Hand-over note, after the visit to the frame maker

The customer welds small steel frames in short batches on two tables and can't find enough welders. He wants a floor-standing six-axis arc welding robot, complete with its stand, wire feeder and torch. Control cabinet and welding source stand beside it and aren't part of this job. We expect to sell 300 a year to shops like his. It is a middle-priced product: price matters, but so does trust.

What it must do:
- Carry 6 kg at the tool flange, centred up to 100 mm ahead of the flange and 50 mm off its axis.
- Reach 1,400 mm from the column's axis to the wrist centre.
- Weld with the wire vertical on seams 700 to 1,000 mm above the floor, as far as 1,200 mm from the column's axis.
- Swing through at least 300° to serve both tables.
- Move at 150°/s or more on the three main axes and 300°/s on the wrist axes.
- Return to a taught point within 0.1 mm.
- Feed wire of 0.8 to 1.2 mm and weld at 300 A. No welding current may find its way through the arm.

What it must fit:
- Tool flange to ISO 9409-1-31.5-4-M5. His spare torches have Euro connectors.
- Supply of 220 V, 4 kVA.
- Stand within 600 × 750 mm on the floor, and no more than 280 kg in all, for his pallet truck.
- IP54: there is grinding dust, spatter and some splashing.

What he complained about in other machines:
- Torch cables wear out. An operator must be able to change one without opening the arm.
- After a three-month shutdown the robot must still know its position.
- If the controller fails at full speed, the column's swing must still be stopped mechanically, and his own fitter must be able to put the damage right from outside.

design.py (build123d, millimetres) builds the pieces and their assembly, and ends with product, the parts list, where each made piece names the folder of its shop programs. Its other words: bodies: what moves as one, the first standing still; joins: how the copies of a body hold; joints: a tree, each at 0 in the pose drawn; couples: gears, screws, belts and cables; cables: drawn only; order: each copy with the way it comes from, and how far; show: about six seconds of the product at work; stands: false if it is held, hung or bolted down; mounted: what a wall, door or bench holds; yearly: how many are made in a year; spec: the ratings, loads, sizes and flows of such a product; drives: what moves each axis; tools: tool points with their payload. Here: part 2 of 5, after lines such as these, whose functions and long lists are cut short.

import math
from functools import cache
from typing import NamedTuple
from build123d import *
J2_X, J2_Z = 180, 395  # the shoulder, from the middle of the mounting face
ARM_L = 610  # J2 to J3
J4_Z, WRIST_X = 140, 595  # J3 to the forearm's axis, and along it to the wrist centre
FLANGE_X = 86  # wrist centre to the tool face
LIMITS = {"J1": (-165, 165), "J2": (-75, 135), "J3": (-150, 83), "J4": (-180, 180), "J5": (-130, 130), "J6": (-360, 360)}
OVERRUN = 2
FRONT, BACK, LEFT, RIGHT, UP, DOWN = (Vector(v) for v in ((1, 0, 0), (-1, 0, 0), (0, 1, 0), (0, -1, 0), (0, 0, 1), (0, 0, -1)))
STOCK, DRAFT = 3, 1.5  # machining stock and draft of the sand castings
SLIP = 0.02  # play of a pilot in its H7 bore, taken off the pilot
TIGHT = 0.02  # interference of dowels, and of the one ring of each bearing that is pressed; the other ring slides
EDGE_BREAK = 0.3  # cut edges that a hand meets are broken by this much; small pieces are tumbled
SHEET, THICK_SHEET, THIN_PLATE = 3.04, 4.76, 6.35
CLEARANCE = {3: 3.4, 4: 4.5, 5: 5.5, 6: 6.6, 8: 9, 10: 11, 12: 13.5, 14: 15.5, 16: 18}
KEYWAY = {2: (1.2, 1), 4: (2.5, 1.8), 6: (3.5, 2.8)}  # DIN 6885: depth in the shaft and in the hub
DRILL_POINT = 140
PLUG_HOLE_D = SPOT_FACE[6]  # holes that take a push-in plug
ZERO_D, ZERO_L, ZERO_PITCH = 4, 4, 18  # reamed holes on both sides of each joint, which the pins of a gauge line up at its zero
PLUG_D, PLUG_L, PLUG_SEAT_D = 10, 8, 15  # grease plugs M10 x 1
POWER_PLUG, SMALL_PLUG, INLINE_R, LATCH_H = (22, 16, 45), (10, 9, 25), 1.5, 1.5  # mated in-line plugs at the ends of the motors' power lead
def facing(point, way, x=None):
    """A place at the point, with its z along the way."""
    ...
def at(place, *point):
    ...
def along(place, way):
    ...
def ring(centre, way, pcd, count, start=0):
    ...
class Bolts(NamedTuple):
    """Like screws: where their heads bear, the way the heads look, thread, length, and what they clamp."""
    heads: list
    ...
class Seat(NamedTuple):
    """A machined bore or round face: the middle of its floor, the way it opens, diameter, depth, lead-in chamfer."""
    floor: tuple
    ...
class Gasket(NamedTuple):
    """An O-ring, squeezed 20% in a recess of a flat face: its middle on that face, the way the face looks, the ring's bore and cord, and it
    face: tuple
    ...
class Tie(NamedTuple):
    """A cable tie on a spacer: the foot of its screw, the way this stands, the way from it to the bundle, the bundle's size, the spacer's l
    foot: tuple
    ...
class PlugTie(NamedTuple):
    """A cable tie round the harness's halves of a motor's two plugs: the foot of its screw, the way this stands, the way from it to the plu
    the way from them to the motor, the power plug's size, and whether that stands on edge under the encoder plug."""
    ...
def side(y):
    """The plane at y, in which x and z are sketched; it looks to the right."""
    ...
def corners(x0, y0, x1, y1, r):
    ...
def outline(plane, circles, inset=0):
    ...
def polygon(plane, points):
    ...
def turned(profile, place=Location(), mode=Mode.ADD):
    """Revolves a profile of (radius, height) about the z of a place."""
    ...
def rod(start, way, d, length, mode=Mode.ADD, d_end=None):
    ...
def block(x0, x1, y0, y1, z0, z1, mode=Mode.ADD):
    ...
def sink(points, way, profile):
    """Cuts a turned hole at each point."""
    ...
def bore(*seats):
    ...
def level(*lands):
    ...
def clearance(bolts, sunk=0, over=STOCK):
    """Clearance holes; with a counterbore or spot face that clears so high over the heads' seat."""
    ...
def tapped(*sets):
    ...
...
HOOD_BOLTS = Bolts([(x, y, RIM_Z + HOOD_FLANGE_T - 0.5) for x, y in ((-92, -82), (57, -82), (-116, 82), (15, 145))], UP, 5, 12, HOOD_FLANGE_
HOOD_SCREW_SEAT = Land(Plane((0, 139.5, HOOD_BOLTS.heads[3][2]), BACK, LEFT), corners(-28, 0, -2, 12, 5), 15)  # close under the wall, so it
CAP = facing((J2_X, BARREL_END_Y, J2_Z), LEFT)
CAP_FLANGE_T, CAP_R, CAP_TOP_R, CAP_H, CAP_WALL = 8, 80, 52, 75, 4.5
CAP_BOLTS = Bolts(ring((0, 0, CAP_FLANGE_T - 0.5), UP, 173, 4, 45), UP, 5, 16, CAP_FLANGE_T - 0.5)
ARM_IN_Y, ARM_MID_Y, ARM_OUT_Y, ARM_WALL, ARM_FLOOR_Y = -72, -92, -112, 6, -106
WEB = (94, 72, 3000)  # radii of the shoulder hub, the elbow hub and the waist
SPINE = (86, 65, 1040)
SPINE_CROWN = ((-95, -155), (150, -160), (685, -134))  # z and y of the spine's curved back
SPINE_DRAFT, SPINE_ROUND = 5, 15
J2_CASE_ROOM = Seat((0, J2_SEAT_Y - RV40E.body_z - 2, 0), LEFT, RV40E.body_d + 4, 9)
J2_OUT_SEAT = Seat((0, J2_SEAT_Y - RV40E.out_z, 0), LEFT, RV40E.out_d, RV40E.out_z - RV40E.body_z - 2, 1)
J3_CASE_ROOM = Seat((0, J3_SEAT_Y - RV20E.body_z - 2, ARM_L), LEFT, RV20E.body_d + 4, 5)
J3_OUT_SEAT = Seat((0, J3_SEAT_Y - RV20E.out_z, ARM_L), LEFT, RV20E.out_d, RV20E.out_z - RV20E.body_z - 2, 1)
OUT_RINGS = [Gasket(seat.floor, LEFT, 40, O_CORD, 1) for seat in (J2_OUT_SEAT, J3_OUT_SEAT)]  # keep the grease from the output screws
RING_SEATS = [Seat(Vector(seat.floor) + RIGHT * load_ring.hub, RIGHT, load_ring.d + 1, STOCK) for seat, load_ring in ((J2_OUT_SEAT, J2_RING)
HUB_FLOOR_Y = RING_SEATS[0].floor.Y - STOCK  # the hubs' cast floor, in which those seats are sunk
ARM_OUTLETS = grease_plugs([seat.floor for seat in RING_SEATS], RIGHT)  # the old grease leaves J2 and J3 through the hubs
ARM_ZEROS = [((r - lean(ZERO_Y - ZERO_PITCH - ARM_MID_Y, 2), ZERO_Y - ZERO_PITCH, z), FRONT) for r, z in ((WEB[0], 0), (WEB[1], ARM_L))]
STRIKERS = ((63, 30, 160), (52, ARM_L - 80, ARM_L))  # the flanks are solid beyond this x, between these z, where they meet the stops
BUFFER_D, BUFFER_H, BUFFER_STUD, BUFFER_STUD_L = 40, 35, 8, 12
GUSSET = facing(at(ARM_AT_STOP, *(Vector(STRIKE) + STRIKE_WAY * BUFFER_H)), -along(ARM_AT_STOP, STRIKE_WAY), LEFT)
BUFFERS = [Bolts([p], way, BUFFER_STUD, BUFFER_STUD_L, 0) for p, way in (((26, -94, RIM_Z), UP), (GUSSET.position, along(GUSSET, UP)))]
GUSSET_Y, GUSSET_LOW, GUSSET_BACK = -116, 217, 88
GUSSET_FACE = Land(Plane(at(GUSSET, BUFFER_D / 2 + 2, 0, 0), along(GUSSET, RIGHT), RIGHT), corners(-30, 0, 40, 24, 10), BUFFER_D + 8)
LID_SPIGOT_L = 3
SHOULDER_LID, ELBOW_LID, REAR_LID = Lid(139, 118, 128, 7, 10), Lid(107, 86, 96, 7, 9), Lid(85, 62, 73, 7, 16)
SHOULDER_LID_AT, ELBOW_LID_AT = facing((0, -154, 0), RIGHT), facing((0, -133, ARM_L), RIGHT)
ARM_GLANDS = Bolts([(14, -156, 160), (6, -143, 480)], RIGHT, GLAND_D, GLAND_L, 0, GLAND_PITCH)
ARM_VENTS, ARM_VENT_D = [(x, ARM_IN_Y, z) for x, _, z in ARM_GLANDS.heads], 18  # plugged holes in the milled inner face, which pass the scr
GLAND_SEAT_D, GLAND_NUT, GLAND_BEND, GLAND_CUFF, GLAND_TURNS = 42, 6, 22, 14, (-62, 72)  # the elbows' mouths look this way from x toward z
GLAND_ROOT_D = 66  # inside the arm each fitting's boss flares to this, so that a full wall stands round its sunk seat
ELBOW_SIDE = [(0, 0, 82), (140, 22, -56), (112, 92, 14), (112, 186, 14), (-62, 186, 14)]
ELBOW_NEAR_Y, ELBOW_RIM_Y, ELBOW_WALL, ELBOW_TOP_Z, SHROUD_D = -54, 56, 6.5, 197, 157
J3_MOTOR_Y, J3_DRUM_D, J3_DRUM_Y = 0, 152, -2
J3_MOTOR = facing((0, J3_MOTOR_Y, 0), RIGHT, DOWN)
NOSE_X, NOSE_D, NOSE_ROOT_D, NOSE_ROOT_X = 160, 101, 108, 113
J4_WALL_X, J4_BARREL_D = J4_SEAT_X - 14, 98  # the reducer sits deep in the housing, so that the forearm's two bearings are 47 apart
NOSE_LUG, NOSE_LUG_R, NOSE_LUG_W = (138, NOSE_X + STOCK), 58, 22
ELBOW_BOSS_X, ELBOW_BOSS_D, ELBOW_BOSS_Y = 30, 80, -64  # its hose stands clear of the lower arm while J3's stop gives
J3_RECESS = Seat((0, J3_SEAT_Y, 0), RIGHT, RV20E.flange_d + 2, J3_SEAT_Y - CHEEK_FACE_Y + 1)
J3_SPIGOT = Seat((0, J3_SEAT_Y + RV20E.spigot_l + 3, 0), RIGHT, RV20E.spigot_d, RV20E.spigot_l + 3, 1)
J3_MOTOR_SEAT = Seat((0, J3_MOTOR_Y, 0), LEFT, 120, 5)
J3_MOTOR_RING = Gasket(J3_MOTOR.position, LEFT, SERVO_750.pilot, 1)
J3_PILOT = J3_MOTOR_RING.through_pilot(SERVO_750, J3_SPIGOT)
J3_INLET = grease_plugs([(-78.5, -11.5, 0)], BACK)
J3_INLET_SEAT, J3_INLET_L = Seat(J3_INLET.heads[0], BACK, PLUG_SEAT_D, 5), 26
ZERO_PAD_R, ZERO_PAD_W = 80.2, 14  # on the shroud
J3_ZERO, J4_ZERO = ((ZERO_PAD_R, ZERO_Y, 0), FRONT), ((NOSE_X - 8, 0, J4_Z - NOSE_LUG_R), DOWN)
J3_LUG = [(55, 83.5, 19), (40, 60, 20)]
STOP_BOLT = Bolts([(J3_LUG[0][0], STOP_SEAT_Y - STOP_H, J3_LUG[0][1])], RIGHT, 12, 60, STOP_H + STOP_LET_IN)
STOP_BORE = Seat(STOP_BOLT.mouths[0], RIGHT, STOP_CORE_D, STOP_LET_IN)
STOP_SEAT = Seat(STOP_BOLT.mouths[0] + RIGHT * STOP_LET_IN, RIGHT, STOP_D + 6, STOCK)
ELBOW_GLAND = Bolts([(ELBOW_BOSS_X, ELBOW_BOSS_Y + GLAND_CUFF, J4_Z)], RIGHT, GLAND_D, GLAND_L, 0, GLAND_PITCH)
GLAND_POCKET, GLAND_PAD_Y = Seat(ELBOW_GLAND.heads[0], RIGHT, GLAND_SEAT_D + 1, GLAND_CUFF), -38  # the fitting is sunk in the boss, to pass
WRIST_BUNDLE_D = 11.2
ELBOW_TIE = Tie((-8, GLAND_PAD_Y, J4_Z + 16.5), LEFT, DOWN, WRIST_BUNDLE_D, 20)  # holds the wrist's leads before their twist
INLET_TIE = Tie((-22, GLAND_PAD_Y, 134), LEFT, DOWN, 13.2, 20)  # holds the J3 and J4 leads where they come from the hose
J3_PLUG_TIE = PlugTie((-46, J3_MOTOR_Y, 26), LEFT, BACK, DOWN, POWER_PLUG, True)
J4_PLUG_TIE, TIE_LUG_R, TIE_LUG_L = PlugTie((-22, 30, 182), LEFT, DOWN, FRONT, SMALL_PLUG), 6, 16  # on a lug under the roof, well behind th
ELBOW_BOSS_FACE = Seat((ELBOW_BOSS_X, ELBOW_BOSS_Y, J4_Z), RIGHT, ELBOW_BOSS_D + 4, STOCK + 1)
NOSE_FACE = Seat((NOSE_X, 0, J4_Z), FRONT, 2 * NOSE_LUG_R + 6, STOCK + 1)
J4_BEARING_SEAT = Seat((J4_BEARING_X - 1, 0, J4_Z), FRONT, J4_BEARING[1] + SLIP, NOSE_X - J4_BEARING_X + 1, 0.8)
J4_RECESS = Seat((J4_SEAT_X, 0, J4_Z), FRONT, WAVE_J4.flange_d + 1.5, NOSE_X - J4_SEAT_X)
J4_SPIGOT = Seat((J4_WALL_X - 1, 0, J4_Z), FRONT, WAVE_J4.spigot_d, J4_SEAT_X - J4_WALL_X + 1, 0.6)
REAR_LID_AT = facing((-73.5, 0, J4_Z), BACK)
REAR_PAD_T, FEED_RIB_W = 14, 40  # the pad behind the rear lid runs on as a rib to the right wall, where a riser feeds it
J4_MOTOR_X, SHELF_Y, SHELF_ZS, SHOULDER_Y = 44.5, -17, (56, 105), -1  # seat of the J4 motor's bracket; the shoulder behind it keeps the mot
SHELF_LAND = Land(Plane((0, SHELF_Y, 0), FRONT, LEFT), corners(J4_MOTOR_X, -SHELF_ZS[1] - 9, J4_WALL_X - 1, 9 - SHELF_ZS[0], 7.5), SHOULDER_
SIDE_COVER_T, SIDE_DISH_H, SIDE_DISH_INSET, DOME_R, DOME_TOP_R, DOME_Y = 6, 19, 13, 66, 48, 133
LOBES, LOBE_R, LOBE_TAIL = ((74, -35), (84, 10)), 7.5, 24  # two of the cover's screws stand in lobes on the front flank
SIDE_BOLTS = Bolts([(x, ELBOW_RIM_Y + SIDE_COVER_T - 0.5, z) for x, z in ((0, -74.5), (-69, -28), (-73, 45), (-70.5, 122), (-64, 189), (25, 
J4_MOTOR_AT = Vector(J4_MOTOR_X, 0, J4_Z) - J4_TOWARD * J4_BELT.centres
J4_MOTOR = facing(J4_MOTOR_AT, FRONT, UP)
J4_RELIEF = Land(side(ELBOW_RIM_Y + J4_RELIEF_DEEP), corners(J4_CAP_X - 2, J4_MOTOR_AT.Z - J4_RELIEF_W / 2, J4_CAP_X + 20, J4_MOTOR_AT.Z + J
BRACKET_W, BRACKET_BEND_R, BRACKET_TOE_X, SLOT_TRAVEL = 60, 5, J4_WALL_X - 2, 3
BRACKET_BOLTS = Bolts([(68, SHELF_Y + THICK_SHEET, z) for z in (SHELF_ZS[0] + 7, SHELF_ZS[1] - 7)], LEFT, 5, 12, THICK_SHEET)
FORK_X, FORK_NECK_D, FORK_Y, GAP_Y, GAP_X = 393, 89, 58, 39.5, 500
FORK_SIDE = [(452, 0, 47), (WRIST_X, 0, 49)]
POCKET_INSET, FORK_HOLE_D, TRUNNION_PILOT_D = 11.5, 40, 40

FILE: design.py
TRUNNION_SEAT = Seat((WRIST_X, 1 - GAP_Y, 0), RIGHT, TRUNNION_PILOT_D, CHEEK_Y - GAP_Y + 1, 0.5)
FORK_TIE = Tie((452, -CHEEK_Y, 29), RIGHT, DOWN, WRIST_BUNDLE_D, 0)  # holds the wrist's leads after their twist
J5_PLUG_TIE, J6_PLUG_TIE = PlugTie((490, -CHEEK_Y, 0), RIGHT, DOWN, BACK, SMALL_PLUG), PlugTie((515, -CHEEK_Y, 0), RIGHT, UP, FRONT, SMALL_PLUG)
LOOP_TIE = Tie((555, -CHEEK_Y, 9), RIGHT, UP, FLAT_LEAD_W, 6)  # holds the outer end of the J6 leads' coil
J5_ZERO = ((WRIST_X, -44, FORK_SIDE[1][2] - lean(44)), UP)
# Fork covers: the seat is z = 0, the wrist centre the origin
COVER_SIDE = [(x - WRIST_X, z, r - lean(FORK_Y)) for x, z, r in FORK_SIDE]
COVER_T, COVER_H, COVER_INSET, COVER_WALL = 5, 18, 10, 3.5
CROWN_D, CROWN_H, PANEL_XS, PANEL_W, PANEL_DEEP = 46, 2, (-122, -30), 30, 1.5  # a round crown over the wrist's axis, and a sunk panel behind it
COVERS = [facing((WRIST_X, k * FORK_Y, 0), LEFT * k) for k in (1, -1)]
COVER_BOLTS = Bolts([(x, k * y, COVER_T - 1) for x, y in ((-172, 28.5), (-72, 41.5), (30, 30)) for k in (1, -1)], UP, 3, 10, COVER_T - 1)
# Trunnion, in the fork's right cheek; its flange seats on z = 0
TRUNNION = facing((WRIST_X, -CHEEK_Y, 0), RIGHT)
TRUNNION_FLANGE_D, TRUNNION_FLANGE_T, TRUNNION_BORE, J5_BEARING = 63, 9.5, 21, (25, 37, 7)
TRUNNION_BOLTS = Bolts(ring((0, 0, 4), UP, 49, 4, 45), UP, 4, 12, 4)
# J6's two leads are flat, and lie on each other like a clock spring between a cassette on the trunnion and a spool on the wrist
# J5 only winds the coil's 2.3 turns between 1.8 and 2.5, never tighter than 8 thicknesses; the spool's slot and bore hold the leads still
CASSETTE_D, CASSETTE_TOP, NOTCH_W, NOTCH_TURN = 60, 19.5, 19.05, 128
SPOOL_D, SPOOL_BORE, SPOOL_YS, SPOOL_RIM_D, SPOOL_TIGHT, SPOOL_SLOT_W, SPOOL_SLOT_L = 20, 16, (-27.5, -67.5), 35, 0.1, 8, 11
SPOOL_RELIEF, SPOOL_RELIEF_T = (20.4, 33.1), 0.3  # the bearing's outer ring clamps the spool's rim square on its seat; the inner ring runs clear

# ---------------------------------------------------------------- wrist
WRIST_Y, WRIST_HUB_R, WRIST_NOSE_D, WRIST_TAIL, WRIST_FACE_X = 36.5, 35, 75, (-71, 27.5, 33), J6_SEAT_X - ADAPTER_T
ADAPTER_SPIGOT_D, ADAPTER_SPIGOT_L = 56, 2
J6_MOTOR = facing((WRIST_FACE_X - ADAPTER_SPIGOT_L, 0, 0), FRONT, RIGHT)
J6_MOTOR_BOLTS = SERVO_100.bolts._replace(length=10)
WRIST_FACE = Seat((WRIST_FACE_X, 0, 0), FRONT, WRIST_NOSE_D + 14, STOCK + 1)
WRIST_ROOM, WRIST_ROOM_X, WRIST_CORE_D = corners(-28, -23, 23, 23, 7), 17, ADAPTER_SPIGOT_D - 2 * STOCK
ADAPTER_SEAT = Seat((WRIST_ROOM_X - 1, 0, 0), FRONT, ADAPTER_SPIGOT_D, WRIST_FACE_X - WRIST_ROOM_X + 1, 0.5)  # bored on past the motor's flange and screws
MOTOR_TIE_X, MOTOR_TIE_W, MOTOR_TIE_T = -11, 2.5, 1  # straps the J6 leads to their motor
WRIST_ZERO = ((0, J5_ZERO[0][1] + ZERO_PITCH, WRIST_HUB_R - lean(-J5_ZERO[0][1] - ZERO_PITCH)), UP)
J6_ZERO = ((J6_SEAT_X - ADAPTER_T / 2, -WAVE_J6.flange_d / 2, 0), RIGHT)
J5_CASE_ROOM = Seat((0, CHEEK_Y - WAVE_J5.spigot_l - 1, 0), LEFT, WAVE_J5.spigot_d + 2, 7)
J5_OUT_SEAT = Seat((0, CHEEK_Y + WAVE_J5.out_z, 0), LEFT, WAVE_J5.out_d, -WAVE_J5.out_z - WAVE_J5.spigot_l - 1, 0.5)
BEARING_BOSS_D, BEARING_BOSS_Y = 46, WRIST_Y + 1
J5_BEARING_SEAT = Seat((0, J5_BEARING[2] - BEARING_BOSS_Y, 0), RIGHT, J5_BEARING[1] - TIGHT, J5_BEARING[2], 0.5)
J5_BEARING_HOLE, SPOOL_SEAT = Seat((0, -24, 0), RIGHT, 34, 14), Seat(Vector(J5_BEARING_SEAT.floor) + LEFT, RIGHT, SPOOL_RIM_D, 1)
# Tool flange: ISO 9409-1-31.5-4-M5, with its 20 H7 recess, 40 h8 spigot and 5 H7 pin hole; the rim lies behind the spigot
TOOL_D, TOOL_SPIGOT_D, TOOL_SPIGOT_L, TOOL_CENTRE_D, TOOL_CENTRE_L, TOOL_PCD = 48, 40, 6, 20, 5, 31.5
J6_OUT_X = J6_SEAT_X + WAVE_J6.out_z
J6_OUT_RING = Gasket((J6_OUT_X, 0, 0), BACK, 8, THIN_CORD, 1)  # with the blind flange it shuts the reducer's bore
FLANGE_ZERO = ((J6_ZERO[0][0] + 2 * ZERO_PITCH, -TOOL_D / 2, 0), RIGHT)
# A disc, bushes and a glass-fibre dowel part the torch from the arm; the disc's two spigots centre the holder
DISC_D, DISC_T, DISC_SPIGOT_D, DISC_SPIGOT_L, COLLAR_T = 46, 5, 16, 4, 1
INSULATED = {5: 7}  # holes for the screws' insulating bushes
HOLDER_X = FLANGE_X + DISC_T
TOOL_PIN, TOOL_PIN_D, TOOL_PIN_L, TOOL_PIN_IN = (FLANGE_X, 0, TOOL_PCD / 2), 5, 16, 6
HOLDER_T, HOLDER_W, HOLDER_LEG, HOLDER_ARM, HOLDER_TIP, HOLDER_SLIT = 10, 40, (46, 60), (158, 186), 130, 2
HOLDER_PIN_L = TOOL_PIN_L - TOOL_PIN_IN - DISC_T + 1
TOOL_BOLTS = Bolts(ring((HOLDER_X + HOLDER_T + COLLAR_T, 0, 0), FRONT, TOOL_PCD, 4, 45), FRONT, 5, 25, DISC_T + HOLDER_T + COLLAR_T)
HOLDER_SIDE = [(HOLDER_X + 2, -22, 2), (HOLDER_X + HOLDER_T - 2, -22, 2), (HOLDER_X + HOLDER_T + 10, HOLDER_LEG[0] - 10, -10), (HOLDER_ARM[1] - 5, HOLDER_LEG[0] + 5, 5),
               (HOLDER_ARM[1] - 2, HOLDER_TIP - 2, 2), (HOLDER_ARM[0] + 2, HOLDER_TIP - 2, 2), (HOLDER_ARM[0] - 10, HOLDER_LEG[1] + 10, -10), (HOLDER_X + 5, HOLDER_LEG[1] - 5, 5)]
TORCH_Z, TORCH_D, TORCH_TOP_X, NECK_X, NECK_D, NECK_BEND_X, NECK_R, NECK_ANGLE, NECK_END, NOZZLE_D, NOZZLE_L = 103, 26, 52, 205, 14, 225, 50, 35, 15, 20, 55
CLAMP_BOLTS = Bolts([(x, 6 - HOLDER_W / 2, 123) for x in (165, 179)], RIGHT, 5, 25, HOLDER_W / 2 - 6 + HOLDER_SLIT / 2)
TORCH_PIN, TORCH_PIN_D, TORCH_PIN_L = (sum(HOLDER_ARM) / 2, HOLDER_W / 2, TORCH_Z), 4, 10  # the torch hangs on it by the end of its keyway, which sets its roll and depth
NOZZLE = Pos(NECK_BEND_X, 0, TORCH_Z - NECK_R) * Rot(0, NECK_ANGLE, 0) * facing((NECK_END, 0, NECK_R), FRONT)

# ---------------------------------------------------------------- wire feeder
TRAY_T, TRAY_XS, TRAY_Y, EAR_T, EAR_W, FEEDER_LIFT = THIN_PLATE, (-86, 198), 56, 3, 20, 10
FEEDER_XS, FEEDER_YS, FEEDER_ZS, FEEDER_WALL, FEEDER_R = (-62, 174), (-62, 52), (ELBOW_TOP_Z + TRAY_T + FEEDER_LIFT, 372), 1.5, 8
DOOR_T, LATCH_XS = 14, (-8, 120)
DOOR_PLAY = 0.3  # under the latches and hinges, and round the door's lip
TRAY_BOLTS = Bolts([(x, y, ELBOW_TOP_Z + TRAY_T) for x in (-38, 92) for y in (-28, 28)], UP, 6, 16, TRAY_T)
RIVET_XS, RIVET_Z, RIVET_D, CASE_SCREW_XS, CASE_SCREW_Z, CASE_SCREW_D = range(14, 120, 15), 221, 4, (-44, 156), 224, 9
LABELS, LABEL_T = (corners(-42, 278, 58, 310, 2), corners(62, 289, 156, 310, 2)), 0.5  # plates on the closed right wall
# Only the feeder's drive is live. It hangs on an insulating partition, 7 clear of the case, and wire and current pass the walls in insulators.
# Should a tangled wire touch the case, this still stands on insulators whose stud and nut don't meet
STANDOFF_HEX, STANDOFF_H = 17, 20
FEEDER_STUDS = Bolts([(x, y, ELBOW_TOP_Z + TRAY_T) for x in (TRAY_XS[0] + 12, TRAY_XS[1] - 12) for y in (-44, 36)], UP, 6, 6, 0)
FEEDER_BOLTS = Bolts([(x, y, z + STANDOFF_H + EAR_T) for x, y, z in FEEDER_STUDS.heads], UP, FEEDER_STUDS.d, 10, EAR_T)
STANDOFF_NUT = Bolts([(0, 0, STANDOFF_H)], UP, FEEDER_STUDS.d, 6, 0)
WIRE_Y, WIRE_Z, WIRE_WAY, EURO_D, EURO_L, INLET_L = -8, 309, 5, 33, 12, 22
ROLL_X, ROLL_D, ROLL_SHAFT, PARTITION_Y, PARTITION_T, GEARBOX_T, OUTLET_D, EURO_HOLE_D, BUS_D = 90, 30, 10, -20, 3, 30, 14, 28, 8
ROLL_Z = WIRE_Z - ROLL_D / 2 + 0.2
PLUG_XS = (190, 336, 385)  # the torch cable's Euro plug: its face, and the ends of its grip and strain relief
PLUG_BAND_XS, PLUG_SCREW_XS, PLUG_SCREW_D = (246, 268), (296, 324), 8
LEAD_END = (330, 560)  # where the feeder's leads end on the floor
FEEDER_INLETS = ((WIRE_Y, WIRE_Z, 9), (-27, 284, 10), (-8, 252, 14), (18, 276, 9))  # y, z and size: wire, gas, welding current, control


# ================================================================ stand
def stand_top_blank():
    return outline(Plane.XY, corners(-TOP_W / 2, -TOP_L / 2, TOP_W / 2, TOP_L / 2, 10))


def make_stand_top():
    with BuildPart() as top:
        extrude(stand_top_blank(), -TOP_T)
        chamfer(edges_at(top, "Z", 0) + edges_at(top, "Z", -TOP_T), EDGE_BREAK)
        tapped(FOOT_BOLTS)
        for x, y in DOWELS:
            rod((x, y, 0), DOWN, DOWEL_D - DOWEL_TIGHT, TOP_T, Mode.SUBTRACT)
    return top.part


def box_tube(length):
    with BuildPart() as tube:
        with BuildSketch():
            RectangleRounded(TUBE, TUBE, TUBE_R)
            RectangleRounded(TUBE - 2 * TUBE_WALL, TUBE - 2 * TUBE_WALL, TUBE_R - TUBE_WALL, mode=Mode.SUBTRACT)
        extrude(amount=length / 2, both=True)
    return tube.part


def make_stand_leg():
    return box_tube(LEG_L)


def make_short_rail():
    return box_tube(RAIL_X_L)


def make_long_rail():
    return box_tube(RAIL_Y_L)


def stand_foot_blank():
    with BuildSketch() as blank:
        RectangleRounded(PAD_W, PAD_W, 10)
        with Locations((ANCHOR_AT, ANCHOR_AT)):
            Circle(ANCHOR_D / 2, mode=Mode.SUBTRACT)
    return blank.sketch


def make_stand_foot():
    with BuildPart() as foot:
        extrude(stand_foot_blank(), PAD_T)
    return foot.part


# ================================================================ base
def foot_outline():
    """On the parting."""
    with BuildSketch(Plane.XY.offset(-STOCK)) as foot:
        Rectangle(FOOT_W, FOOT_W)
        chamfer(foot.vertices(), FOOT_CLIP)
        fillet(foot.vertices(), 12)
    return foot.sketch


@cache
def base_outside():
    with BuildPart() as base:
        extrude(foot_outline(), FOOT_T + STOCK, taper=2)
        fillet(edges_at(base, "Z", FOOT_T), 2.5)
        rod((0, 0, 0), UP, DRUM_D, DRUM_H + STOCK, d_end=DRUM_TOP_D)
        fillet([e for e in edges_at(base, "Z", FOOT_T) if e.geom_type == GeomType.CIRCLE and e.radius > 100], 6)
        with BuildPart() as housing:
            extrude(outline(Plane.XY.offset(-STOCK), BOX_PLAN), BOX_H + STOCK, taper=DRAFT)
            fillet(edges_at(housing, "Z", BOX_H), 3)
        fillet(max(edges_at(base, "Z", BOX_H), key=lambda e: e.length), BOX_BLEND)
        extrude(outline(Plane.XY.offset(PILLAR_LOW), PILLAR), DRUM_H + STOCK - PILLAR_LOW, taper=DRAFT)
    return base.part


@cache
def base_room():
    """The rooms under and over the deck, and the connector housing's, each running out through its opening."""
    low, high, top = DRUM_D / 2 - DRUM_WALL - 1, DRUM_TOP_D / 2 - DRUM_WALL, DECK_Z + DECK_T
    with BuildPart() as room:
        turned([(0, -40), (low, -40), (low, DECK_Z - 6), (low - 6, DECK_Z), (SLEEVE_D / 2 - STOCK, DECK_Z), (SLEEVE_D / 2 - STOCK, DECK_PAD_Z), (DECK_PAD_D / 2 - 2, DECK_PAD_Z),
                (DECK_PAD_D / 2 + 8, top), (high - 6, top), (high, top + 6), (high, DRUM_H + 40), (0, DRUM_H + 40)])
        fillet(edges_at(room, "Z", top), 8)
        x, _, z = J1_OUTLET.heads[0]
        block(x - PASSAGE_RIB, x + PASSAGE_RIB, DECK_PAD_D / 2 - 10, DRUM_D / 2, DECK_Z + 1, z + PASSAGE_RIB, Mode.SUBTRACT)
        rod(BASE_TIE.foot, UP, 16, DECK_T + 5, Mode.SUBTRACT)
        extrude(outline(side(100), corners(-BOX_W / 2 + 11, 10, BOX_W / 2 - 11, BOX_H - 10, 8)), BOX_Y - BOX_FRAME - 100, dir=LEFT)
        fillet(edges_at(room, "Y", BOX_Y - BOX_FRAME), 4)
        extrude(outline(side(100), corners(-WINDOW_W / 2, WINDOW_Z - WINDOW_H / 2, WINDOW_W / 2, WINDOW_Z + WINDOW_H / 2, 5)), BOX_Y - 65, dir=LEFT)
    return room.part


def make_base():
    with BuildPart() as base:
        add(base_outside())
        add(base_room(), mode=Mode.SUBTRACT)
        split(bisect_by=Plane.XY, keep=Keep.TOP)
        split(bisect_by=Plane.XY.offset(DRUM_H), keep=Keep.BOTTOM)
        split(bisect_by=side(BOX_Y), keep=Keep.TOP)
        bore(CARRIER_SEAT, SLEEVE_HOLE, SLEEVE_SEAT, SLEEVE_RING.seat, J1_OUT_RING.seat, BOND_SEAT, TIE_SEAT, J1_OUTLET_SEAT, PIN_SEAT, PIN_HOLE)
        level(LUG_FLAT)
        pressed(J1_DOWEL)
        x, y, z = J1_OUTLET.heads[0]
        ports(J1_OUTLET, PASSAGE_STEP)
        rod((x, y, z), RIGHT, PASSAGE_D, y - PASSAGE_Y, Mode.SUBTRACT)
        rod((x, PASSAGE_Y, CARRIER_Z), DOWN, PASSAGE_D + 1, CARRIER_Z - z + PASSAGE_D - 2, Mode.SUBTRACT)
        clearance(FOOT_BOLTS, 2)
        clearance(J1_OUT.moved(J1_OUTPUT), STOCK)
        tapped(SLEEVE_BOLTS, LUG_BOLTS, BOND_BOLT, BASE_TIE.bolts, PLATE_BOLTS.moved(PLATE), EARTH_BOLT.moved(PLATE), PIN_BOLTS.moved(PIN))
        for x, y in DOWELS:
            rod((x, y, 0), UP, DOWEL_D, FOOT_T + 1, Mode.SUBTRACT)
        for p in DECK_HOLES:
            rod(p, DOWN, PLUG_HOLE_D, DECK_T + 1, Mode.SUBTRACT)
    return base.part


def stop_pin_profile():
    """From the tip to the flange's back."""
    r, spigot, wide = PIN_D / 2, (PIN_SPIGOT_D - 2 * SLIP) / 2, PIN_FLANGE_D / 2
    return [(r - 1, PIN_TIP_Y), (r, PIN_TIP_Y + 1), (r, PIN_ROOT_Y), (spigot - 0.5, PIN_ROOT_Y), (spigot, PIN_ROOT_Y + 0.5), (spigot, PIN_SEAT_Y), (wide, PIN_SEAT_Y), (wide, PIN_SEAT_Y + PIN_FLANGE_T)]


def make_stop_pin():
    with BuildPart() as pin:
        turned([(0, PIN_TIP_Y), *stop_pin_profile(), (0, PIN_SEAT_Y + PIN_FLANGE_T)])
        fillet(min(edges_at(pin, "Z", PIN_ROOT_Y), key=lambda e: e.length), PIN_ROOT_R)
        clearance(PIN_BOLTS)
    return pin.part


def make_zero_block():
    with BuildPart() as lug:
        extrude(outline(side(0), LUG_SIDE), LUG_W / 2, both=True)
        clearance(LUG_BOLTS)
        rod((LUG_END_X, 0, LUG_PIN_Z), BACK, ZERO_D, LUG_END_X - LUG_X, Mode.SUBTRACT)
    return lug.part


@cache
def connector_plate_blank():
    with BuildSketch() as blank:
        RectangleRounded(PLATE_W, PLATE_H, 5)
        for x, d in [(socket.x, socket.rear) for socket in SOCKETS] + [(BATTERY_X, BATTERY_D)]:
            with Locations((x, 0)):
                Circle(d / 2 + 0.4, mode=Mode.SUBTRACT)
        with Locations(*[p[:2] for p in PLATE_BOLTS.heads + EARTH_BOLT.heads]):
            Circle(CLEARANCE[PLATE_BOLTS.d] / 2, mode=Mode.SUBTRACT)
    return blank.sketch


def make_connector_plate():
    with BuildPart() as plate:
        extrude(connector_plate_blank(), SHEET)
        tapped(SOCKET_BOLTS, SPACERS, BATTERY_BOLTS)
    return plate.part


def make_battery_board():
    with BuildPart() as board:
        with BuildSketch():
            Rectangle(BOARD_W, BOARD_H)
            with Locations(*BOARD_HOLES):
                Circle(1.6, mode=Mode.SUBTRACT)
        extrude(amount=BOARD_T)
    return board.part


def sleeve_profiles():
    """Outside and inside, from the top down."""
    r, wide, low = (SLEEVE_D - SLIP) / 2, SLEEVE_FLANGE_D / 2, SLEEVE_Z - SLEEVE_FLANGE_T
    return ([(r - 1.2, SLEEVE_TOP), (r, SLEEVE_TOP - 3), (r, SLEEVE_Z), (wide, SLEEVE_Z), (wide, low)],
            [(SLEEVE_BORE / 2 + 1, SLEEVE_TOP), (SLEEVE_BORE / 2, SLEEVE_TOP - 1), (SLEEVE_BORE / 2, low + 1), (SLEEVE_BORE / 2 + 1, low)])


def lathe_part(profiles, place=Location()):
    turned(profiles[0] + profiles[1][::-1], place)


def make_cable_sleeve():
    with BuildPart() as sleeve:
        lathe_part(sleeve_profiles())
        clearance(SLEEVE_BOLTS)
    return sleeve.part


def guide_profiles():
    """Outside and inside, from the lower end up."""
    r, stem, band, low, top = GUIDE_BORE / 2, GUIDE_D / 2, (SLEEVE_BORE + GUIDE_TIGHT) / 2, SLEEVE_Z - SLEEVE_FLANGE_T - 2, SLEEVE_TOP + BELL_H
    return ([(stem - 0.5, low), (stem, low + 0.5), (stem, SLEEVE_TOP - GUIDE_BAND_L - 1), (band, SLEEVE_TOP - GUIDE_BAND_L), (band, SLEEVE_TOP), (BELL_D / 2, SLEEVE_TOP), (BELL_D / 2, top)],
            [(r + 1, low), (r, low + 3), (r, top)])


def make_sleeve_liner():
    with BuildPart() as liner:
        lathe_part(guide_profiles())
        fillet(min(edges_at(liner, "Z", SLEEVE_TOP + BELL_H), key=lambda e: e.length), BELL_H)
    return liner.part


# ================================================================ turret
def gusset_outline():
    """On the parting, with stock on the buffer's seat."""
    (x0, _, z0), (x1, _, z1) = (at(GUSSET, 0, k * (BUFFER_D / 2 + 4), 1) for k in (1, -1))
    (low_x, low_z), (high_x, high_z) = sorted(((x0, z0), (x1, z1)), reverse=True)
    return outline(side(0), [(GUSSET_BACK, GUSSET_LOW + 4, 4), (low_x - 12, GUSSET_LOW + 4, 4), (low_x, low_z, 4), (high_x, high_z, 4), (GUSSET_BACK, high_z, 4)])


def dog_outline():
    """Its sides meet the stop pin's sleeve flat."""
    angle = math.radians(180 - LIMITS["J1"][1] - OVERRUN)
    left = [(r, r * math.tan(angle) - PIN_SLEEVE_D / 2 / math.cos(angle)) for r in DOG_RS]
    return polygon(Plane.XY.offset(DOG_LOW), [(x, -y) for x, y in left] + left[::-1])

@cache
def turret_outside():
    r, lip, low = CUP_D / 2, LIP_D / 2, J1_SEAT_Z - STOCK
    with BuildPart() as turret:
        turned([(0, low), (SKIRT_D / 2, low), (SKIRT_D / 2, LIP_Z - 4), (SKIRT_D / 2 + 4, LIP_Z), (lip, LIP_Z), (lip, LIP_Z + 6), (r, LIP_Z + 13), (r, RIM_Z + 5), (0, RIM_Z + 5)])
        roof = [(-200, 100), (200, 100), (200, RIM_Z + ROOF_STOCK), (-200, RIM_Z + ROOF_STOCK)]
        extrude(polygon(side(0), roof), lip + 2, both=True, taper=ROOF_DRAFT, mode=Mode.INTERSECT)
        rod((J2_X, CHEEK_FACE_Y + 2, J2_Z), RIGHT, 2 * RELIEF_R - 2, 90, Mode.SUBTRACT, 2 * RELIEF_R + 4)  # room for the arm's hub
        with BuildPart() as band:
            extrude(outline(side(0), corners(-200, BAND_ZS[0], BAND_X, BAND_ZS[1], 8)), lip, both=True, taper=DRAFT)
            rod((0, 0, LIP_Z), UP, BAND_D, RIM_Z - LIP_Z, Mode.INTERSECT)
        with BuildPart() as shoulder:
            loft([outline(side(CHEEK_FACE_Y), SHOULDER, lean(-CHEEK_FACE_Y)), outline(side(0), SHOULDER), outline(side(BARREL_END_Y + STOCK), SHOULDER_END)], ruled=True)
            fillet(edges_at(shoulder, "Y", CHEEK_FACE_Y), 3)
        cheek = BARREL_R - lean(-CHEEK_FACE_Y)
        turned([(0, CHEEK_FACE_Y), (cheek - 2, CHEEK_FACE_Y), (cheek, CHEEK_FACE_Y + 2), (BARREL_R, 0), (BARREL_END_R, BARREL_END_Y + STOCK), (0, BARREL_END_Y + STOCK)], facing((J2_X, 0, J2_Z), LEFT))
        extrude(outline(side(BOSS_ROOT_Y), BOSS_ARCH), BOSS_ROOT_Y - BOSS_Y + STOCK, taper=BOSS_DRAFT)
        extrude(gusset_outline(), -GUSSET_Y, taper=DRAFT)
        extrude(dog_outline(), LIP_Z + 1 - DOG_LOW, dir=UP)
    return turret.part


@cache
def turret_room():
    """Gear room, cup, cable way, and the J2 motor's and reducer's rooms."""
    r, roof, low = CUP_D / 2 - CUP_WALL, RIM_Z - 12, LIP_Z + 10
    with BuildPart() as room:
        turned([(0, FLOOR_Z), (102, FLOOR_Z), (116, low), (r - 5, low), (r, low + 5), (r, roof - 5), (r - 5, roof), (0, roof)])
        extrude(outline(Plane.XY.offset(low - 1), J1_PAD), J1_MOTOR_Z + STOCK - low + 1, mode=Mode.SUBTRACT)
        extrude(outline(Plane.XY.offset(roof - 6), HOOD_PLAN, 6), 50)
        rod(BUFFERS[0].heads[0], DOWN, 3 * BUFFER_STUD, 22, Mode.SUBTRACT)
        rod((0, 0, J1_SEAT_Z - 10), UP, GEAR_ROOM_D, GEAR_ROOM_Z - J1_SEAT_Z + 10)
        rod((0, 0, J1_SEAT_Z), UP, J1_CORED_D, J1_MOTOR_Z - J1_SEAT_Z + 10)
        rod((0, J1_OFFSET, J1_SPIGOT.floor[2] - STOCK), UP, PINION_HOLE_D, 65 + STOCK)
        rod((J2_X, J2_MOTOR_Y + STOCK, J2_Z), LEFT, MOTOR_ROOM_D + 22, 85, d_end=MOTOR_ROOM_D)
        rod((J2_X, 80, J2_Z), LEFT, MOTOR_ROOM_D - 2, 70)
        extrude(outline(side(CABLE_WAY[2]), corners(CABLE_WAY[0], 280, CABLE_WAY[1], 370, 12)), CABLE_WAY[3] - CABLE_WAY[2], dir=LEFT)
        extrude(outline(side(-48), [(112, 296, 16), (118, 278, 16), (166, 278, 17)]), 56, dir=LEFT)
        rod((J2_X, J2_MOTOR_Y + 10, J2_Z), RIGHT, J2_PILOT.d - 2 * STOCK, 40)
        for seat in (J2_SPIGOT, J2_RECESS):
            rod(Vector(seat.floor) + RIGHT * STOCK, RIGHT, seat.d - 2 * STOCK, 60)
    return room.part


def make_turret():
    with BuildPart() as turret:
        add(turret_outside())
        add(turret_room(), mode=Mode.SUBTRACT)
        split(bisect_by=Plane.XY.offset(J1_SEAT_Z), keep=Keep.TOP)
        level(HOOD_LAND, J1_MOTOR_LAND, BOSS_FACE, GUSSET_FACE)
        bore(J1_SPIGOT, J1_BEARING_SEAT, J1_BEARING_RELIEF, J1_SEAL_SEAT, J1_CENTRE_BORE, J1_PILOT, J2_RECESS, J2_SPIGOT, J2_MOTOR_SEAT, J2_PILOT, BARREL_FACE)
        bore(J1_MOTOR_RING.seat, J2_MOTOR_RING.seat, J2_INLET_SEAT, *EYE_SEATS)
        tapped(J1_CASE.moved(J1_UNIT), SERVO_1500.bolts.moved(J1_MOTOR), HOOD_BOLTS, J2_CASE.moved(J2_UNIT), SERVO_1500.bolts.moved(J2_MOTOR), CAP_BOLTS.moved(CAP), EYE_HOLES, *BUFFERS)
        tapped(TURRET_TIE.bolts, J1_PLUG_TIE.bolts, J2_PLUG_TIE.bolts)
        ports(J1_PLUGS, J1_MOTOR_Z - GEAR_ROOM_Z + 2)
        ports(J2_INLET, J2_INLET_L)
        ports(TURRET_GLAND, 26)
        zero_holes(J1_ZERO, J2_ZERO)
    return turret.part


def ports(plugs, depth):
    """Tapped holes that are drilled on into the room behind."""
    r = plugs.core / 2
    tip = r / math.tan(math.radians(DRILL_POINT / 2)) if plugs.d == PLUG_D else 0
    sink(plugs.heads, plugs.way, [(0, 0.5), (plugs.d / 2, 0.5), (plugs.d / 2, -plugs.thread), (r, -plugs.thread), (r, -depth), (0, -depth - tip)])


@cache
def hood_body(wall=0):
    """The hood's outside, or the room that a wall leaves in it."""
    low = RIM_Z - STOCK - bool(wall)
    with BuildPart() as hood:
        extrude(outline(Plane.XY.offset(low), HOOD_PLAN, wall), 170, taper=DRAFT)
        with BuildSketch(side(-100)) as roof:
            Polygon((HOOD_TOP[0][0], 250), (HOOD_TOP[-1][0], 250), *HOOD_TOP[::-1], align=None)
            fillet(roof.vertices().sort_by(Axis.Y)[-2], 40)
            if wall:
                offset(amount=-wall)
        extrude(amount=-260, mode=Mode.INTERSECT)
        fillet([e for e in hood.edges() if min((e @ 0).Z, (e @ 1).Z) > RIM_Z + 20 and (abs((e @ 0).Y - (e @ 1).Y) < 100 or abs((e @ 0.5).X + 100) > 25)], 10 - wall)
    return hood.part


@cache
def hood_outside():
    with BuildPart() as hood:
        with BuildSketch(Plane.XY.offset(RIM_Z - STOCK)):
            Circle(CUP_D / 2 + 0.3)
            with Locations((HOOD_FRONT_X + 0.6, HOOD_FLANGE_Y)):
                Rectangle(300, 300, align=(Align.MAX, Align.MIN), mode=Mode.INTERSECT)
            fillet(vertices(), 8)
            with Locations(BUFFERS[0].heads[0][:2]):
                Circle(BUFFER_D / 2 + 3, mode=Mode.SUBTRACT)
        extrude(amount=HOOD_FLANGE_T + STOCK, taper=2)
        add(hood_body())
        with BuildPart() as panel:
            extrude(outline(Plane.XY.offset(RIM_Z), HOOD_PANEL), HOOD_PANEL_TOP - RIM_Z, taper=DRAFT)
            add(Pos(0, -3, -4) * hood_body(), mode=Mode.INTERSECT)
    return hood.part


def make_hood():
    with BuildPart() as hood:
        add(hood_outside())
        add(hood_body(HOOD_WALL), mode=Mode.SUBTRACT)
        split(bisect_by=Plane.XY.offset(RIM_Z), keep=Keep.TOP)
        level(HOOD_SCREW_SEAT)
        clearance(HOOD_BOLTS, 2)
    return hood.part


def cap_dome(wall):
    low = -STOCK - bool(wall)
    with BuildPart() as dome:
        with BuildSketch(Plane.XZ):
            Polygon((0, low), (CAP_R - wall, low), (CAP_R - wall - 2, 22), (CAP_TOP_R - wall / 2, CAP_H - wall), (0, CAP_H - wall), align=None)
            fillet([v for v in vertices() if v.X > 1 and v.Y > 0], 24 - wall)
        revolve(axis=Axis.Z)
    return dome.part


def cap_outside():
    with BuildPart() as cap:
        rod((0, 0, -STOCK), UP, 2 * BARREL_END_R + 1, CAP_FLANGE_T + STOCK, d_end=2 * BARREL_END_R)
        add(cap_dome(0))
        fillet(edges_at(cap, "Z", CAP_FLANGE_T), 2)
    return cap.part


def make_shoulder_cap():
    with BuildPart() as cap:
        add(cap_outside())
        add(cap_dome(CAP_WALL), mode=Mode.SUBTRACT)
        split(bisect_by=Plane.XY, keep=Keep.TOP)
        clearance(CAP_BOLTS, 2)
    return cap.part


def gear_outline(plane, teeth):
    """Involute teeth of 20 degrees, one of them on x."""
    pitch_r = MODULE * teeth / 2
    base, root, tip = pitch_r * math.cos(math.radians(20)), pitch_r - 1.25 * MODULE, pitch_r + MODULE
    involute = lambda r: math.sqrt(max((r / base) ** 2 - 1, 0)) - math.acos(min(base / r, 1))
    half = lambda r: (math.pi * MODULE / 2 - BACKLASH) / (2 * pitch_r) + involute(pitch_r) - involute(r)
    point = lambda r, a: (r * math.cos(a), r * math.sin(a))
    radii = [root + (tip - root) * k / 4 for k in range(5)]
    with BuildSketch(plane) as gear:
        with BuildLine():
            for a in (k * math.tau / teeth for k in range(teeth)):
                Spline([point(r, a - half(r)) for r in radii])
                RadiusArc(point(tip, a - half(tip)), point(tip, a + half(tip)), -tip)
                Spline([point(r, a + half(r)) for r in radii[::-1]])
                RadiusArc(point(root, a + half(root)), point(root, a + math.tau / teeth - half(root)), -root)
        make_face()
    return gear.sketch


def hub_keyway(motor, z0, z1):
    block(0, motor.shaft / 2 + KEYWAY[motor.key][1], -motor.key / 2, motor.key / 2, z0, z1, Mode.SUBTRACT)


def pinion_profiles():
    """In the motor's coordinates: outside and inside, from the hub's end on."""
    hub, tip, r, z = PINION_HUB_D / 2, MODULE * (PINION_Z / 2 + 1), SERVO_1500.shaft / 2, PINION_END - PINION_W
    return ([(hub - 0.5, PINION_START), (hub, PINION_START + 0.5), (hub, z), (tip, z), (tip, PINION_END)], [(r + 0.5, PINION_START), (r, PINION_START + 0.5), (r, PINION_END)])


def make_j1_pinion():
    with BuildPart() as pinion:
        extrude(gear_outline(Plane.XY.offset(PINION_START), PINION_Z), PINION_END - PINION_START)
        outside, inside = pinion_profiles()
        turned(outside[:3] + [(r + 1, z) for r, z in outside[3:]] + inside[::-1], mode=Mode.INTERSECT)
        hub_keyway(SERVO_1500, 0, PINION_END)
    return pinion.part


def wheel_profiles():
    hub, tip, r, z = WHEEL_HUB_D / 2, MODULE * (WHEEL_Z / 2 + 1), J1_BEARING[0] / 2, WHEEL_LOW + WHEEL_W
    return [(hub, GEAR_ROOM_Z), (hub, z + 1), (hub + 1, z), (tip, z), (tip, WHEEL_LOW)], [(r, GEAR_ROOM_Z), (r, WHEEL_LOW + 0.5), (r + 0.5, WHEEL_LOW)]


def make_centre_gear():
    with BuildPart() as wheel:
        extrude(gear_outline(Plane.XY.offset(WHEEL_LOW), WHEEL_Z), GEAR_ROOM_Z - WHEEL_LOW)
        outside, inside = wheel_profiles()
        turned(outside[:3] + [(r + 1, z) for r, z in outside[3:]] + inside[::-1], mode=Mode.INTERSECT)
        clearance(WHEEL_BOLTS, 7)
    return wheel.part


# ================================================================ lower arm
def waisted(y, radii, inset=0):
    """Two hubs joined by hollow flanks."""
    low, high, flank = radii[0] - inset, radii[1] - inset, radii[2] + inset
    z = ((low + flank) ** 2 - (high + flank) ** 2 + ARM_L ** 2) / (2 * ARM_L)
    x = math.sqrt((low + flank) ** 2 - z ** 2)
    a, b = (x * low / (low + flank), z * low / (low + flank)), (x * high / (high + flank), ARM_L + (z - ARM_L) * high / (high + flank))
    with BuildSketch(side(y)) as sketch:
        with BuildLine():
            ThreePointArc((-a[0], a[1]), (0, -low), a)
            ThreePointArc(a, (x - flank, z), b)
            ThreePointArc(b, (0, ARM_L + high), (-b[0], b[1]))
            ThreePointArc((-b[0], b[1]), (flank - x, z), (-a[0], a[1]))
        make_face()
    return sketch.sketch


def spine(wall, start):
    with BuildPart() as body:
        extrude(waisted(start, SPINE, wall + lean(ARM_OUT_Y - start, SPINE_DRAFT)), 70, taper=SPINE_DRAFT)
        with BuildSketch(Plane.YZ):
            with BuildLine():
                back = ThreePointArc(*[(y + wall, z) for z, y in SPINE_CROWN])
                Polyline(back @ 1, (0, SPINE_CROWN[2][0]), (0, SPINE_CROWN[0][0]), back @ 0)
            make_face()
        extrude(amount=100, both=True, mode=Mode.INTERSECT)
        fillet([e for e in body.edges() if max((e @ 0).Y, (e @ 1).Y) < start - 10], SPINE_ROUND - wall)
    return body.part


@cache
def arm_outside():
    with BuildPart() as arm:
        extrude(waisted(ARM_MID_Y, WEB), ARM_MID_Y - ARM_OUT_Y, taper=2)
        mirror(about=side(ARM_MID_Y))
        fillet(edges_at(arm, "Y", ARM_IN_Y), 5)
        fillet(edges_at(arm, "Y", ARM_OUT_Y), 2.5)
        add(spine(0, ARM_FLOOR_Y))
        fillet(arm.edges(Select.NEW), 4)
    return arm.part


ARM_LIDS = ((SHOULDER_LID, SHOULDER_LID_AT), (ELBOW_LID, ELBOW_LID_AT))


@cache
def arm_room():
    """The hollow of spine and web, open through both hubs."""
    with BuildPart() as room:
        extrude(waisted(ARM_IN_Y - ARM_WALL, WEB, ARM_WALL + 1), ARM_IN_Y - ARM_OUT_Y - 2 * ARM_WALL - 0.5, dir=RIGHT)
        fillet(room.edges().filter_by(GeomType.CIRCLE), 2.5)
        for seat in (J2_CASE_ROOM, J3_CASE_ROOM):
            rod((0, ARM_IN_Y, seat.floor[2]), RIGHT, seat.d + 22, 40, Mode.SUBTRACT)
        for x, low, high in STRIKERS:
            for x0, x1 in ((x, WEB[0]), (-WEB[0], -x)):
                block(x0, x1, ARM_OUT_Y, ARM_IN_Y, low, high, Mode.SUBTRACT)
        with BuildPart() as back:
            add(spine(ARM_WALL, ARM_FLOOR_Y + 4))
            for seat in (J2_CASE_ROOM, J3_CASE_ROOM):
                rod((0, HUB_FLOOR_Y, seat.floor[2]), LEFT, seat.d + 20, 10, Mode.SUBTRACT)
        for lid, place in ARM_LIDS:
            rod(place.position + LEFT * ARM_WALL, RIGHT, lid.d + 24, 20, Mode.SUBTRACT)
            for p in lid.bolts.moved(place).mouths:
                rod(p + LEFT * 15, RIGHT, 16, 30, Mode.SUBTRACT)
            rod((0, HUB_FLOOR_Y - 1, place.position.Z), RIGHT, lid.spigot - 4, 83)
        for p in ARM_GLANDS.heads:
            rod(Vector(p) + LEFT * 10, RIGHT, GLAND_SEAT_D + 2, 20, Mode.SUBTRACT, GLAND_ROOT_D)
    return room.part


def lid_seats(lid, place):
    way = along(place, UP)
    return Seat(place.position, way, lid.d + 1, 12), Seat(place.position - way * 17, way, lid.spigot, 17, 0.5)


def gland_seats():
    return [Seat(p, RIGHT, GLAND_SEAT_D, 12) for p in ARM_GLANDS.heads]


def make_lower_arm():
    with BuildPart() as arm:
        add(arm_outside())
        add(arm_room(), mode=Mode.SUBTRACT)
        bore(J2_CASE_ROOM, J2_OUT_SEAT, J3_CASE_ROOM, J3_OUT_SEAT, *RING_SEATS, *gland_seats(), *[o_ring.seat for o_ring in OUT_RINGS])
        for lid, place in ARM_LIDS:
            bore(*lid_seats(lid, place))
            tapped(lid.bolts.moved(place))
        clearance(J2_OUT.moved(J2_OUTPUT))
        clearance(J3_OUT.moved(J3_OUTPUT))
        pressed(J2_DOWEL, J3_DOWEL)
        zero_holes(*ARM_ZEROS)
        ports(ARM_OUTLETS, J3_RING.hub)
        ports(ARM_GLANDS, 16)
        for p in ARM_VENTS:
            rod(p, RIGHT, ARM_VENT_D, ARM_WALL + 1, Mode.SUBTRACT)
    return arm.part


def load_ring_blank(size, bolts):
    with BuildSketch() as blank:
        Circle(size.d / 2)
        Circle(size.bore / 2, mode=Mode.SUBTRACT)
        with Locations(*[(p.X, p.Y) for p in bolts.heads]):
            Circle(CLEARANCE[bolts.d] / 2, mode=Mode.SUBTRACT)
    return blank.sketch


def make_j2_load_ring():
    with BuildPart() as load_ring:
        extrude(load_ring_blank(J2_RING, J2_OUT), J2_RING.t)
    return load_ring.part


def make_j3_load_ring():
    with BuildPart() as load_ring:
        extrude(load_ring_blank(J3_RING, J3_OUT), J3_RING.t)
    return load_ring.part


def lid_profiles(lid):
    """The face, from the crown out, and the back, from the spigot out."""
    r, spigot = lid.d / 2, (lid.spigot - 5 * SLIP) / 2
    flat = lid.pcd / 2 - 6
    return ([(flat - 9, lid.crown), (flat, lid.rim), (r - 1, lid.rim), (r, lid.rim - 1), (r, 0)], [(spigot - 0.5, -LID_SPIGOT_L), (spigot, 0.5 - LID_SPIGOT_L), (spigot, 0)])


def lid(size):
    face, back = lid_profiles(size)
    with BuildPart() as part:
        turned([(0, size.crown), *face, *back[::-1], (0, -LID_SPIGOT_L)])
        clearance(size.bolts, 6)
    return part.part


def make_shoulder_lid():
    return lid(SHOULDER_LID)


def make_elbow_lid():
    return lid(ELBOW_LID)


def make_rear_lid():
    return lid(REAR_LID)


# ================================================================ elbow
@cache
def elbow_outside():
    with BuildPart() as elbow:
        loft([outline(side(y), ELBOW_SIDE, lean(abs(y))) for y in (ELBOW_NEAR_Y, 0, ELBOW_RIM_Y + STOCK)], ruled=True)
        fillet(edges_at(elbow, "Y", ELBOW_NEAR_Y), 7)
        rod((0, -30, 0), RIGHT, SHROUD_D + 2, -30 - CHEEK_FACE_Y, d_end=SHROUD_D)
        fillet(elbow.edges(Select.NEW).sort_by(Axis.Z)[-1], 4)
        extrude(outline(side(ELBOW_NEAR_Y + 1), J3_LUG), ELBOW_NEAR_Y + 1 - CHEEK_FACE_Y, taper=3)
        rod((ELBOW_BOSS_X, -48, J4_Z), RIGHT, ELBOW_BOSS_D + 2, -48 - ELBOW_BOSS_Y + STOCK, d_end=ELBOW_BOSS_D - 8)
        fillet(elbow.edges(Select.NEW), 4)
        for x, z in LOBES:
            turned([(0, -LOBE_TAIL), (1, -LOBE_TAIL), (LOBE_R + lean(ELBOW_RIM_Y), 0), (LOBE_R - lean(STOCK), ELBOW_RIM_Y + STOCK), (0, ELBOW_RIM_Y + STOCK)], facing((x, 0, z), LEFT))
        rod((NOSE_ROOT_X, 0, J4_Z), FRONT, NOSE_ROOT_D - 2, NOSE_X + STOCK - NOSE_ROOT_X, d_end=NOSE_D)
        extrude(outline(side(0), corners(NOSE_LUG[0], J4_Z - NOSE_LUG_R, NOSE_LUG[1], J4_Z - NOSE_D / 2 + 6, 3)), NOSE_LUG_W / 2, both=True, taper=3)
        extrude(outline(side(ELBOW_NEAR_Y + 9), corners(SHROUD_D / 2 - 8, -ZERO_PAD_W / 2, ZERO_PAD_R + 0.4, ZERO_PAD_W / 2, 3)), ELBOW_NEAR_Y + 9 - CHEEK_FACE_Y, taper=DRAFT)
    return elbow.part


@cache
def elbow_room():
    """One room for both motors, open to the left, and the two reducers' seats."""
    low = ELBOW_NEAR_Y + ELBOW_WALL
    with BuildPart() as room:
        extrude(outline(side(low), ELBOW_SIDE, ELBOW_WALL + 1.5), ELBOW_RIM_Y + 30 - low, dir=LEFT)
        fillet(edges_at(room, "Y", low), 3)
        rod((0, J3_DRUM_Y, 0), RIGHT, J3_DRUM_D, 60, Mode.SUBTRACT)
        rod((0, J3_MOTOR_Y + STOCK, 0), RIGHT, J3_MOTOR_SEAT.d - 4, 10, Mode.SUBTRACT)
        rod((J4_WALL_X, 0, J4_Z), FRONT, J4_BARREL_D, 55, Mode.SUBTRACT)
        block(J4_WALL_X, 125, -12, 12, J4_Z, ELBOW_TOP_Z, Mode.SUBTRACT)  # web between the barrel and the roof
        pad = at(REAR_LID_AT, 0, 0, -REAR_PAD_T)
        rod(pad, BACK, REAR_LID.d + 3, 20, Mode.SUBTRACT)
        block(pad.X - 20, pad.X, ELBOW_NEAR_Y, 0, J4_Z - FEED_RIB_W / 2, J4_Z + FEED_RIB_W / 2, Mode.SUBTRACT)
        block(J4_MOTOR_X - 8, 125, SHELF_Y - 15, SHELF_Y - 1, 50, SHELF_ZS[1], Mode.SUBTRACT)
        block(J4_MOTOR_X, BRACKET_TOE_X - 1, SHELF_Y - 2, SHELF_Y + STOCK, *SHELF_ZS, Mode.SUBTRACT)
        block(J4_MOTOR_X - 8, J4_MOTOR_X + STOCK, SHELF_Y - 2, SHOULDER_Y, *SHELF_ZS, Mode.SUBTRACT)
        rod(STOP_BOLT.mouths[0], LEFT, 2.5 * STOP_BOLT.d, 26, Mode.SUBTRACT)
        extrude(outline(side(GLAND_PAD_Y), [(ELBOW_BOSS_X, J4_Z, GLAND_POCKET.d / 2 + 6), *[(tie.foot[0], tie.foot[2], 9) for tie in (ELBOW_TIE, INLET_TIE)]]), 12, mode=Mode.SUBTRACT)
        x, y, z = J4_PLUG_TIE.foot
        extrude(outline(side(y), [(x, z, TIE_LUG_R), (x, ELBOW_TOP_Z, TIE_LUG_R + 2)]), TIE_LUG_L, mode=Mode.SUBTRACT)
        for p in TRAY_BOLTS.mouths:
            rod(p, DOWN, 16, 19, Mode.SUBTRACT)
        for p in SIDE_BOLTS.mouths:
            rod(p + LEFT * STOCK, RIGHT, 11, 17, Mode.SUBTRACT)
        rod((0, 10, 0), RIGHT, J3_PILOT.d - 2 * STOCK, 40)
        for seat in (J3_SPIGOT, J3_RECESS):
            rod(Vector(seat.floor) + RIGHT * STOCK, RIGHT, seat.d - 2 * STOCK, 50)
        rod((J4_WALL_X - 5, 0, J4_Z), FRONT, J4_SPIGOT.d - 2 * STOCK, 40)
        rod((J4_SEAT_X + STOCK, 0, J4_Z), FRONT, J4_RECESS.d - 2 * STOCK, J4_RECESS.depth + 8)
    return room.part


def make_elbow_housing():
    with BuildPart() as elbow:
        add(elbow_outside())
        add(elbow_room(), mode=Mode.SUBTRACT)
        split(bisect_by=side(ELBOW_RIM_Y), keep=Keep.TOP)
        split(bisect_by=Plane.XY.offset(ELBOW_TOP_Z), keep=Keep.BOTTOM)
        bore(J3_RECESS, J3_SPIGOT, J3_MOTOR_SEAT, J3_MOTOR_RING.seat, J3_PILOT, ELBOW_BOSS_FACE, NOSE_FACE, J4_BEARING_SEAT, J4_RECESS, J4_SPIGOT, *lid_seats(REAR_LID, REAR_LID_AT))
        bore(STOP_SEAT, STOP_BORE, GLAND_POCKET, J3_INLET_SEAT)
        level(SHELF_LAND)
        tapped(J3_CASE.moved(J3_UNIT), SERVO_750.bolts.moved(J3_MOTOR), J4_CASE.moved(J4_UNIT), BRACKET_BOLTS, SIDE_BOLTS, TRAY_BOLTS, REAR_LID.bolts.moved(REAR_LID_AT), STOP_BOLT)
        tapped(ELBOW_TIE.bolts, INLET_TIE.bolts, J3_PLUG_TIE.bolts, J4_PLUG_TIE.bolts)
        ports(J3_INLET, J3_INLET_L)
        ports(ELBOW_GLAND, 16)
        zero_holes(J3_ZERO, J4_ZERO)
    return elbow.part

def side_cover_body(wall):
    low, inset = ELBOW_RIM_Y - STOCK - bool(wall), SIDE_DISH_INSET + wall
    dish = [(0, 0, 82), (140, 22, -56), (106, 98, 22), (104, 178, 22), (-54, 178, 22)]
    with BuildPart() as body:
        loft([outline(side(low), dish, inset), outline(side(ELBOW_RIM_Y + SIDE_DISH_H - wall), dish, inset + lean(SIDE_DISH_H, 3))], ruled=True)
        fillet(edges_at(body, "Y", ELBOW_RIM_Y + SIDE_DISH_H - wall), 7 - wall)
        with BuildPart() as dome:
            rod((0, low, 0), LEFT, 2 * (DOME_R - wall), DOME_Y - wall - low, d_end=2 * (DOME_TOP_R - wall))
            fillet(edges_at(dome, "Y", DOME_Y - wall), 16 - wall)
    return body.part


def side_cover_outside():
    with BuildPart() as cover:
        loft([outline(side(y), ELBOW_SIDE, lean(y)) for y in (ELBOW_RIM_Y - STOCK, ELBOW_RIM_Y + SIDE_COVER_T)], ruled=True)
        add(side_cover_body(0))
        fillet(cover.edges(Select.NEW), 2)
        for x, z in LOBES:
            rod((x, ELBOW_RIM_Y - STOCK, z), LEFT, 2 * (LOBE_R + lean(STOCK)), SIDE_COVER_T + STOCK, d_end=2 * (LOBE_R - lean(SIDE_COVER_T)))
    return cover.part


def make_elbow_cover():
    with BuildPart() as cover:
        add(side_cover_outside())
        add(side_cover_body(HOOD_WALL), mode=Mode.SUBTRACT)
        split(bisect_by=side(ELBOW_RIM_Y), keep=Keep.BOTTOM)
        level(J4_RELIEF)
        clearance(SIDE_BOLTS, 2)
    return cover.part


def bracket_upright():
    """The bracket's motor plate in y and z, from the bend on."""
    (low, high), (_, y, z), half = SHELF_ZS, J4_MOTOR_AT, BRACKET_W / 2
    start = SHELF_Y + THICK_SHEET + BRACKET_BEND_R
    return [(start, low), (y - half, low), (y - half, z - half), (y + half, z - half), (y + half, z + half), (y - half, z + half), (y - half, high), (start, high)]


def make_j4_bracket():
    outer, (low, high) = THICK_SHEET + BRACKET_BEND_R, SHELF_ZS
    with BuildPart() as bracket:
        with BuildSketch(Plane.XY.offset(low)):
            with Locations((J4_MOTOR_X + outer, SHELF_Y + outer)):
                Circle(outer)
                Circle(BRACKET_BEND_R, mode=Mode.SUBTRACT)
                Rectangle(outer, outer, align=Align.MAX, mode=Mode.INTERSECT)
        extrude(amount=high - low)
        extrude(polygon(Plane.YZ.offset(J4_MOTOR_X), bracket_upright()), THICK_SHEET)
        with BuildSketch(side(SHELF_Y)):
            with Locations((J4_MOTOR_X + outer, low)):
                Rectangle(BRACKET_TOE_X - J4_MOTOR_X - outer, high - low, align=Align.MIN)
            with Locations(*[(x, z) for x, _, z in BRACKET_BOLTS.heads]):
                SlotCenterToCenter(SLOT_TRAVEL, CLEARANCE[BRACKET_BOLTS.d], rotation=90, mode=Mode.SUBTRACT)
        extrude(amount=-THICK_SHEET)
        rod(J4_MOTOR_AT, FRONT, SERVO_200.pilot + 0.3, THICK_SHEET, Mode.SUBTRACT)
        tapped(SERVO_200.bolts.moved(J4_MOTOR))
    return bracket.part


@cache
def feeder_tray_blank():
    with BuildSketch() as blank:
        add(outline(Plane.XY, corners(TRAY_XS[0], -TRAY_Y, TRAY_XS[1], TRAY_Y - 8, 8)))
        with Locations(*[p[:2] for p in TRAY_BOLTS.heads]):
            Circle(CLEARANCE[TRAY_BOLTS.d] / 2, mode=Mode.SUBTRACT)
    return blank.sketch


def make_feeder_tray():
    with BuildPart() as tray:
        extrude(Plane.XY.offset(ELBOW_TOP_Z) * feeder_tray_blank(), TRAY_T)
        tapped(FEEDER_STUDS)
    return tray.part


# ================================================================ forearm
ALONG_X = facing((0, 0, 0), FRONT)
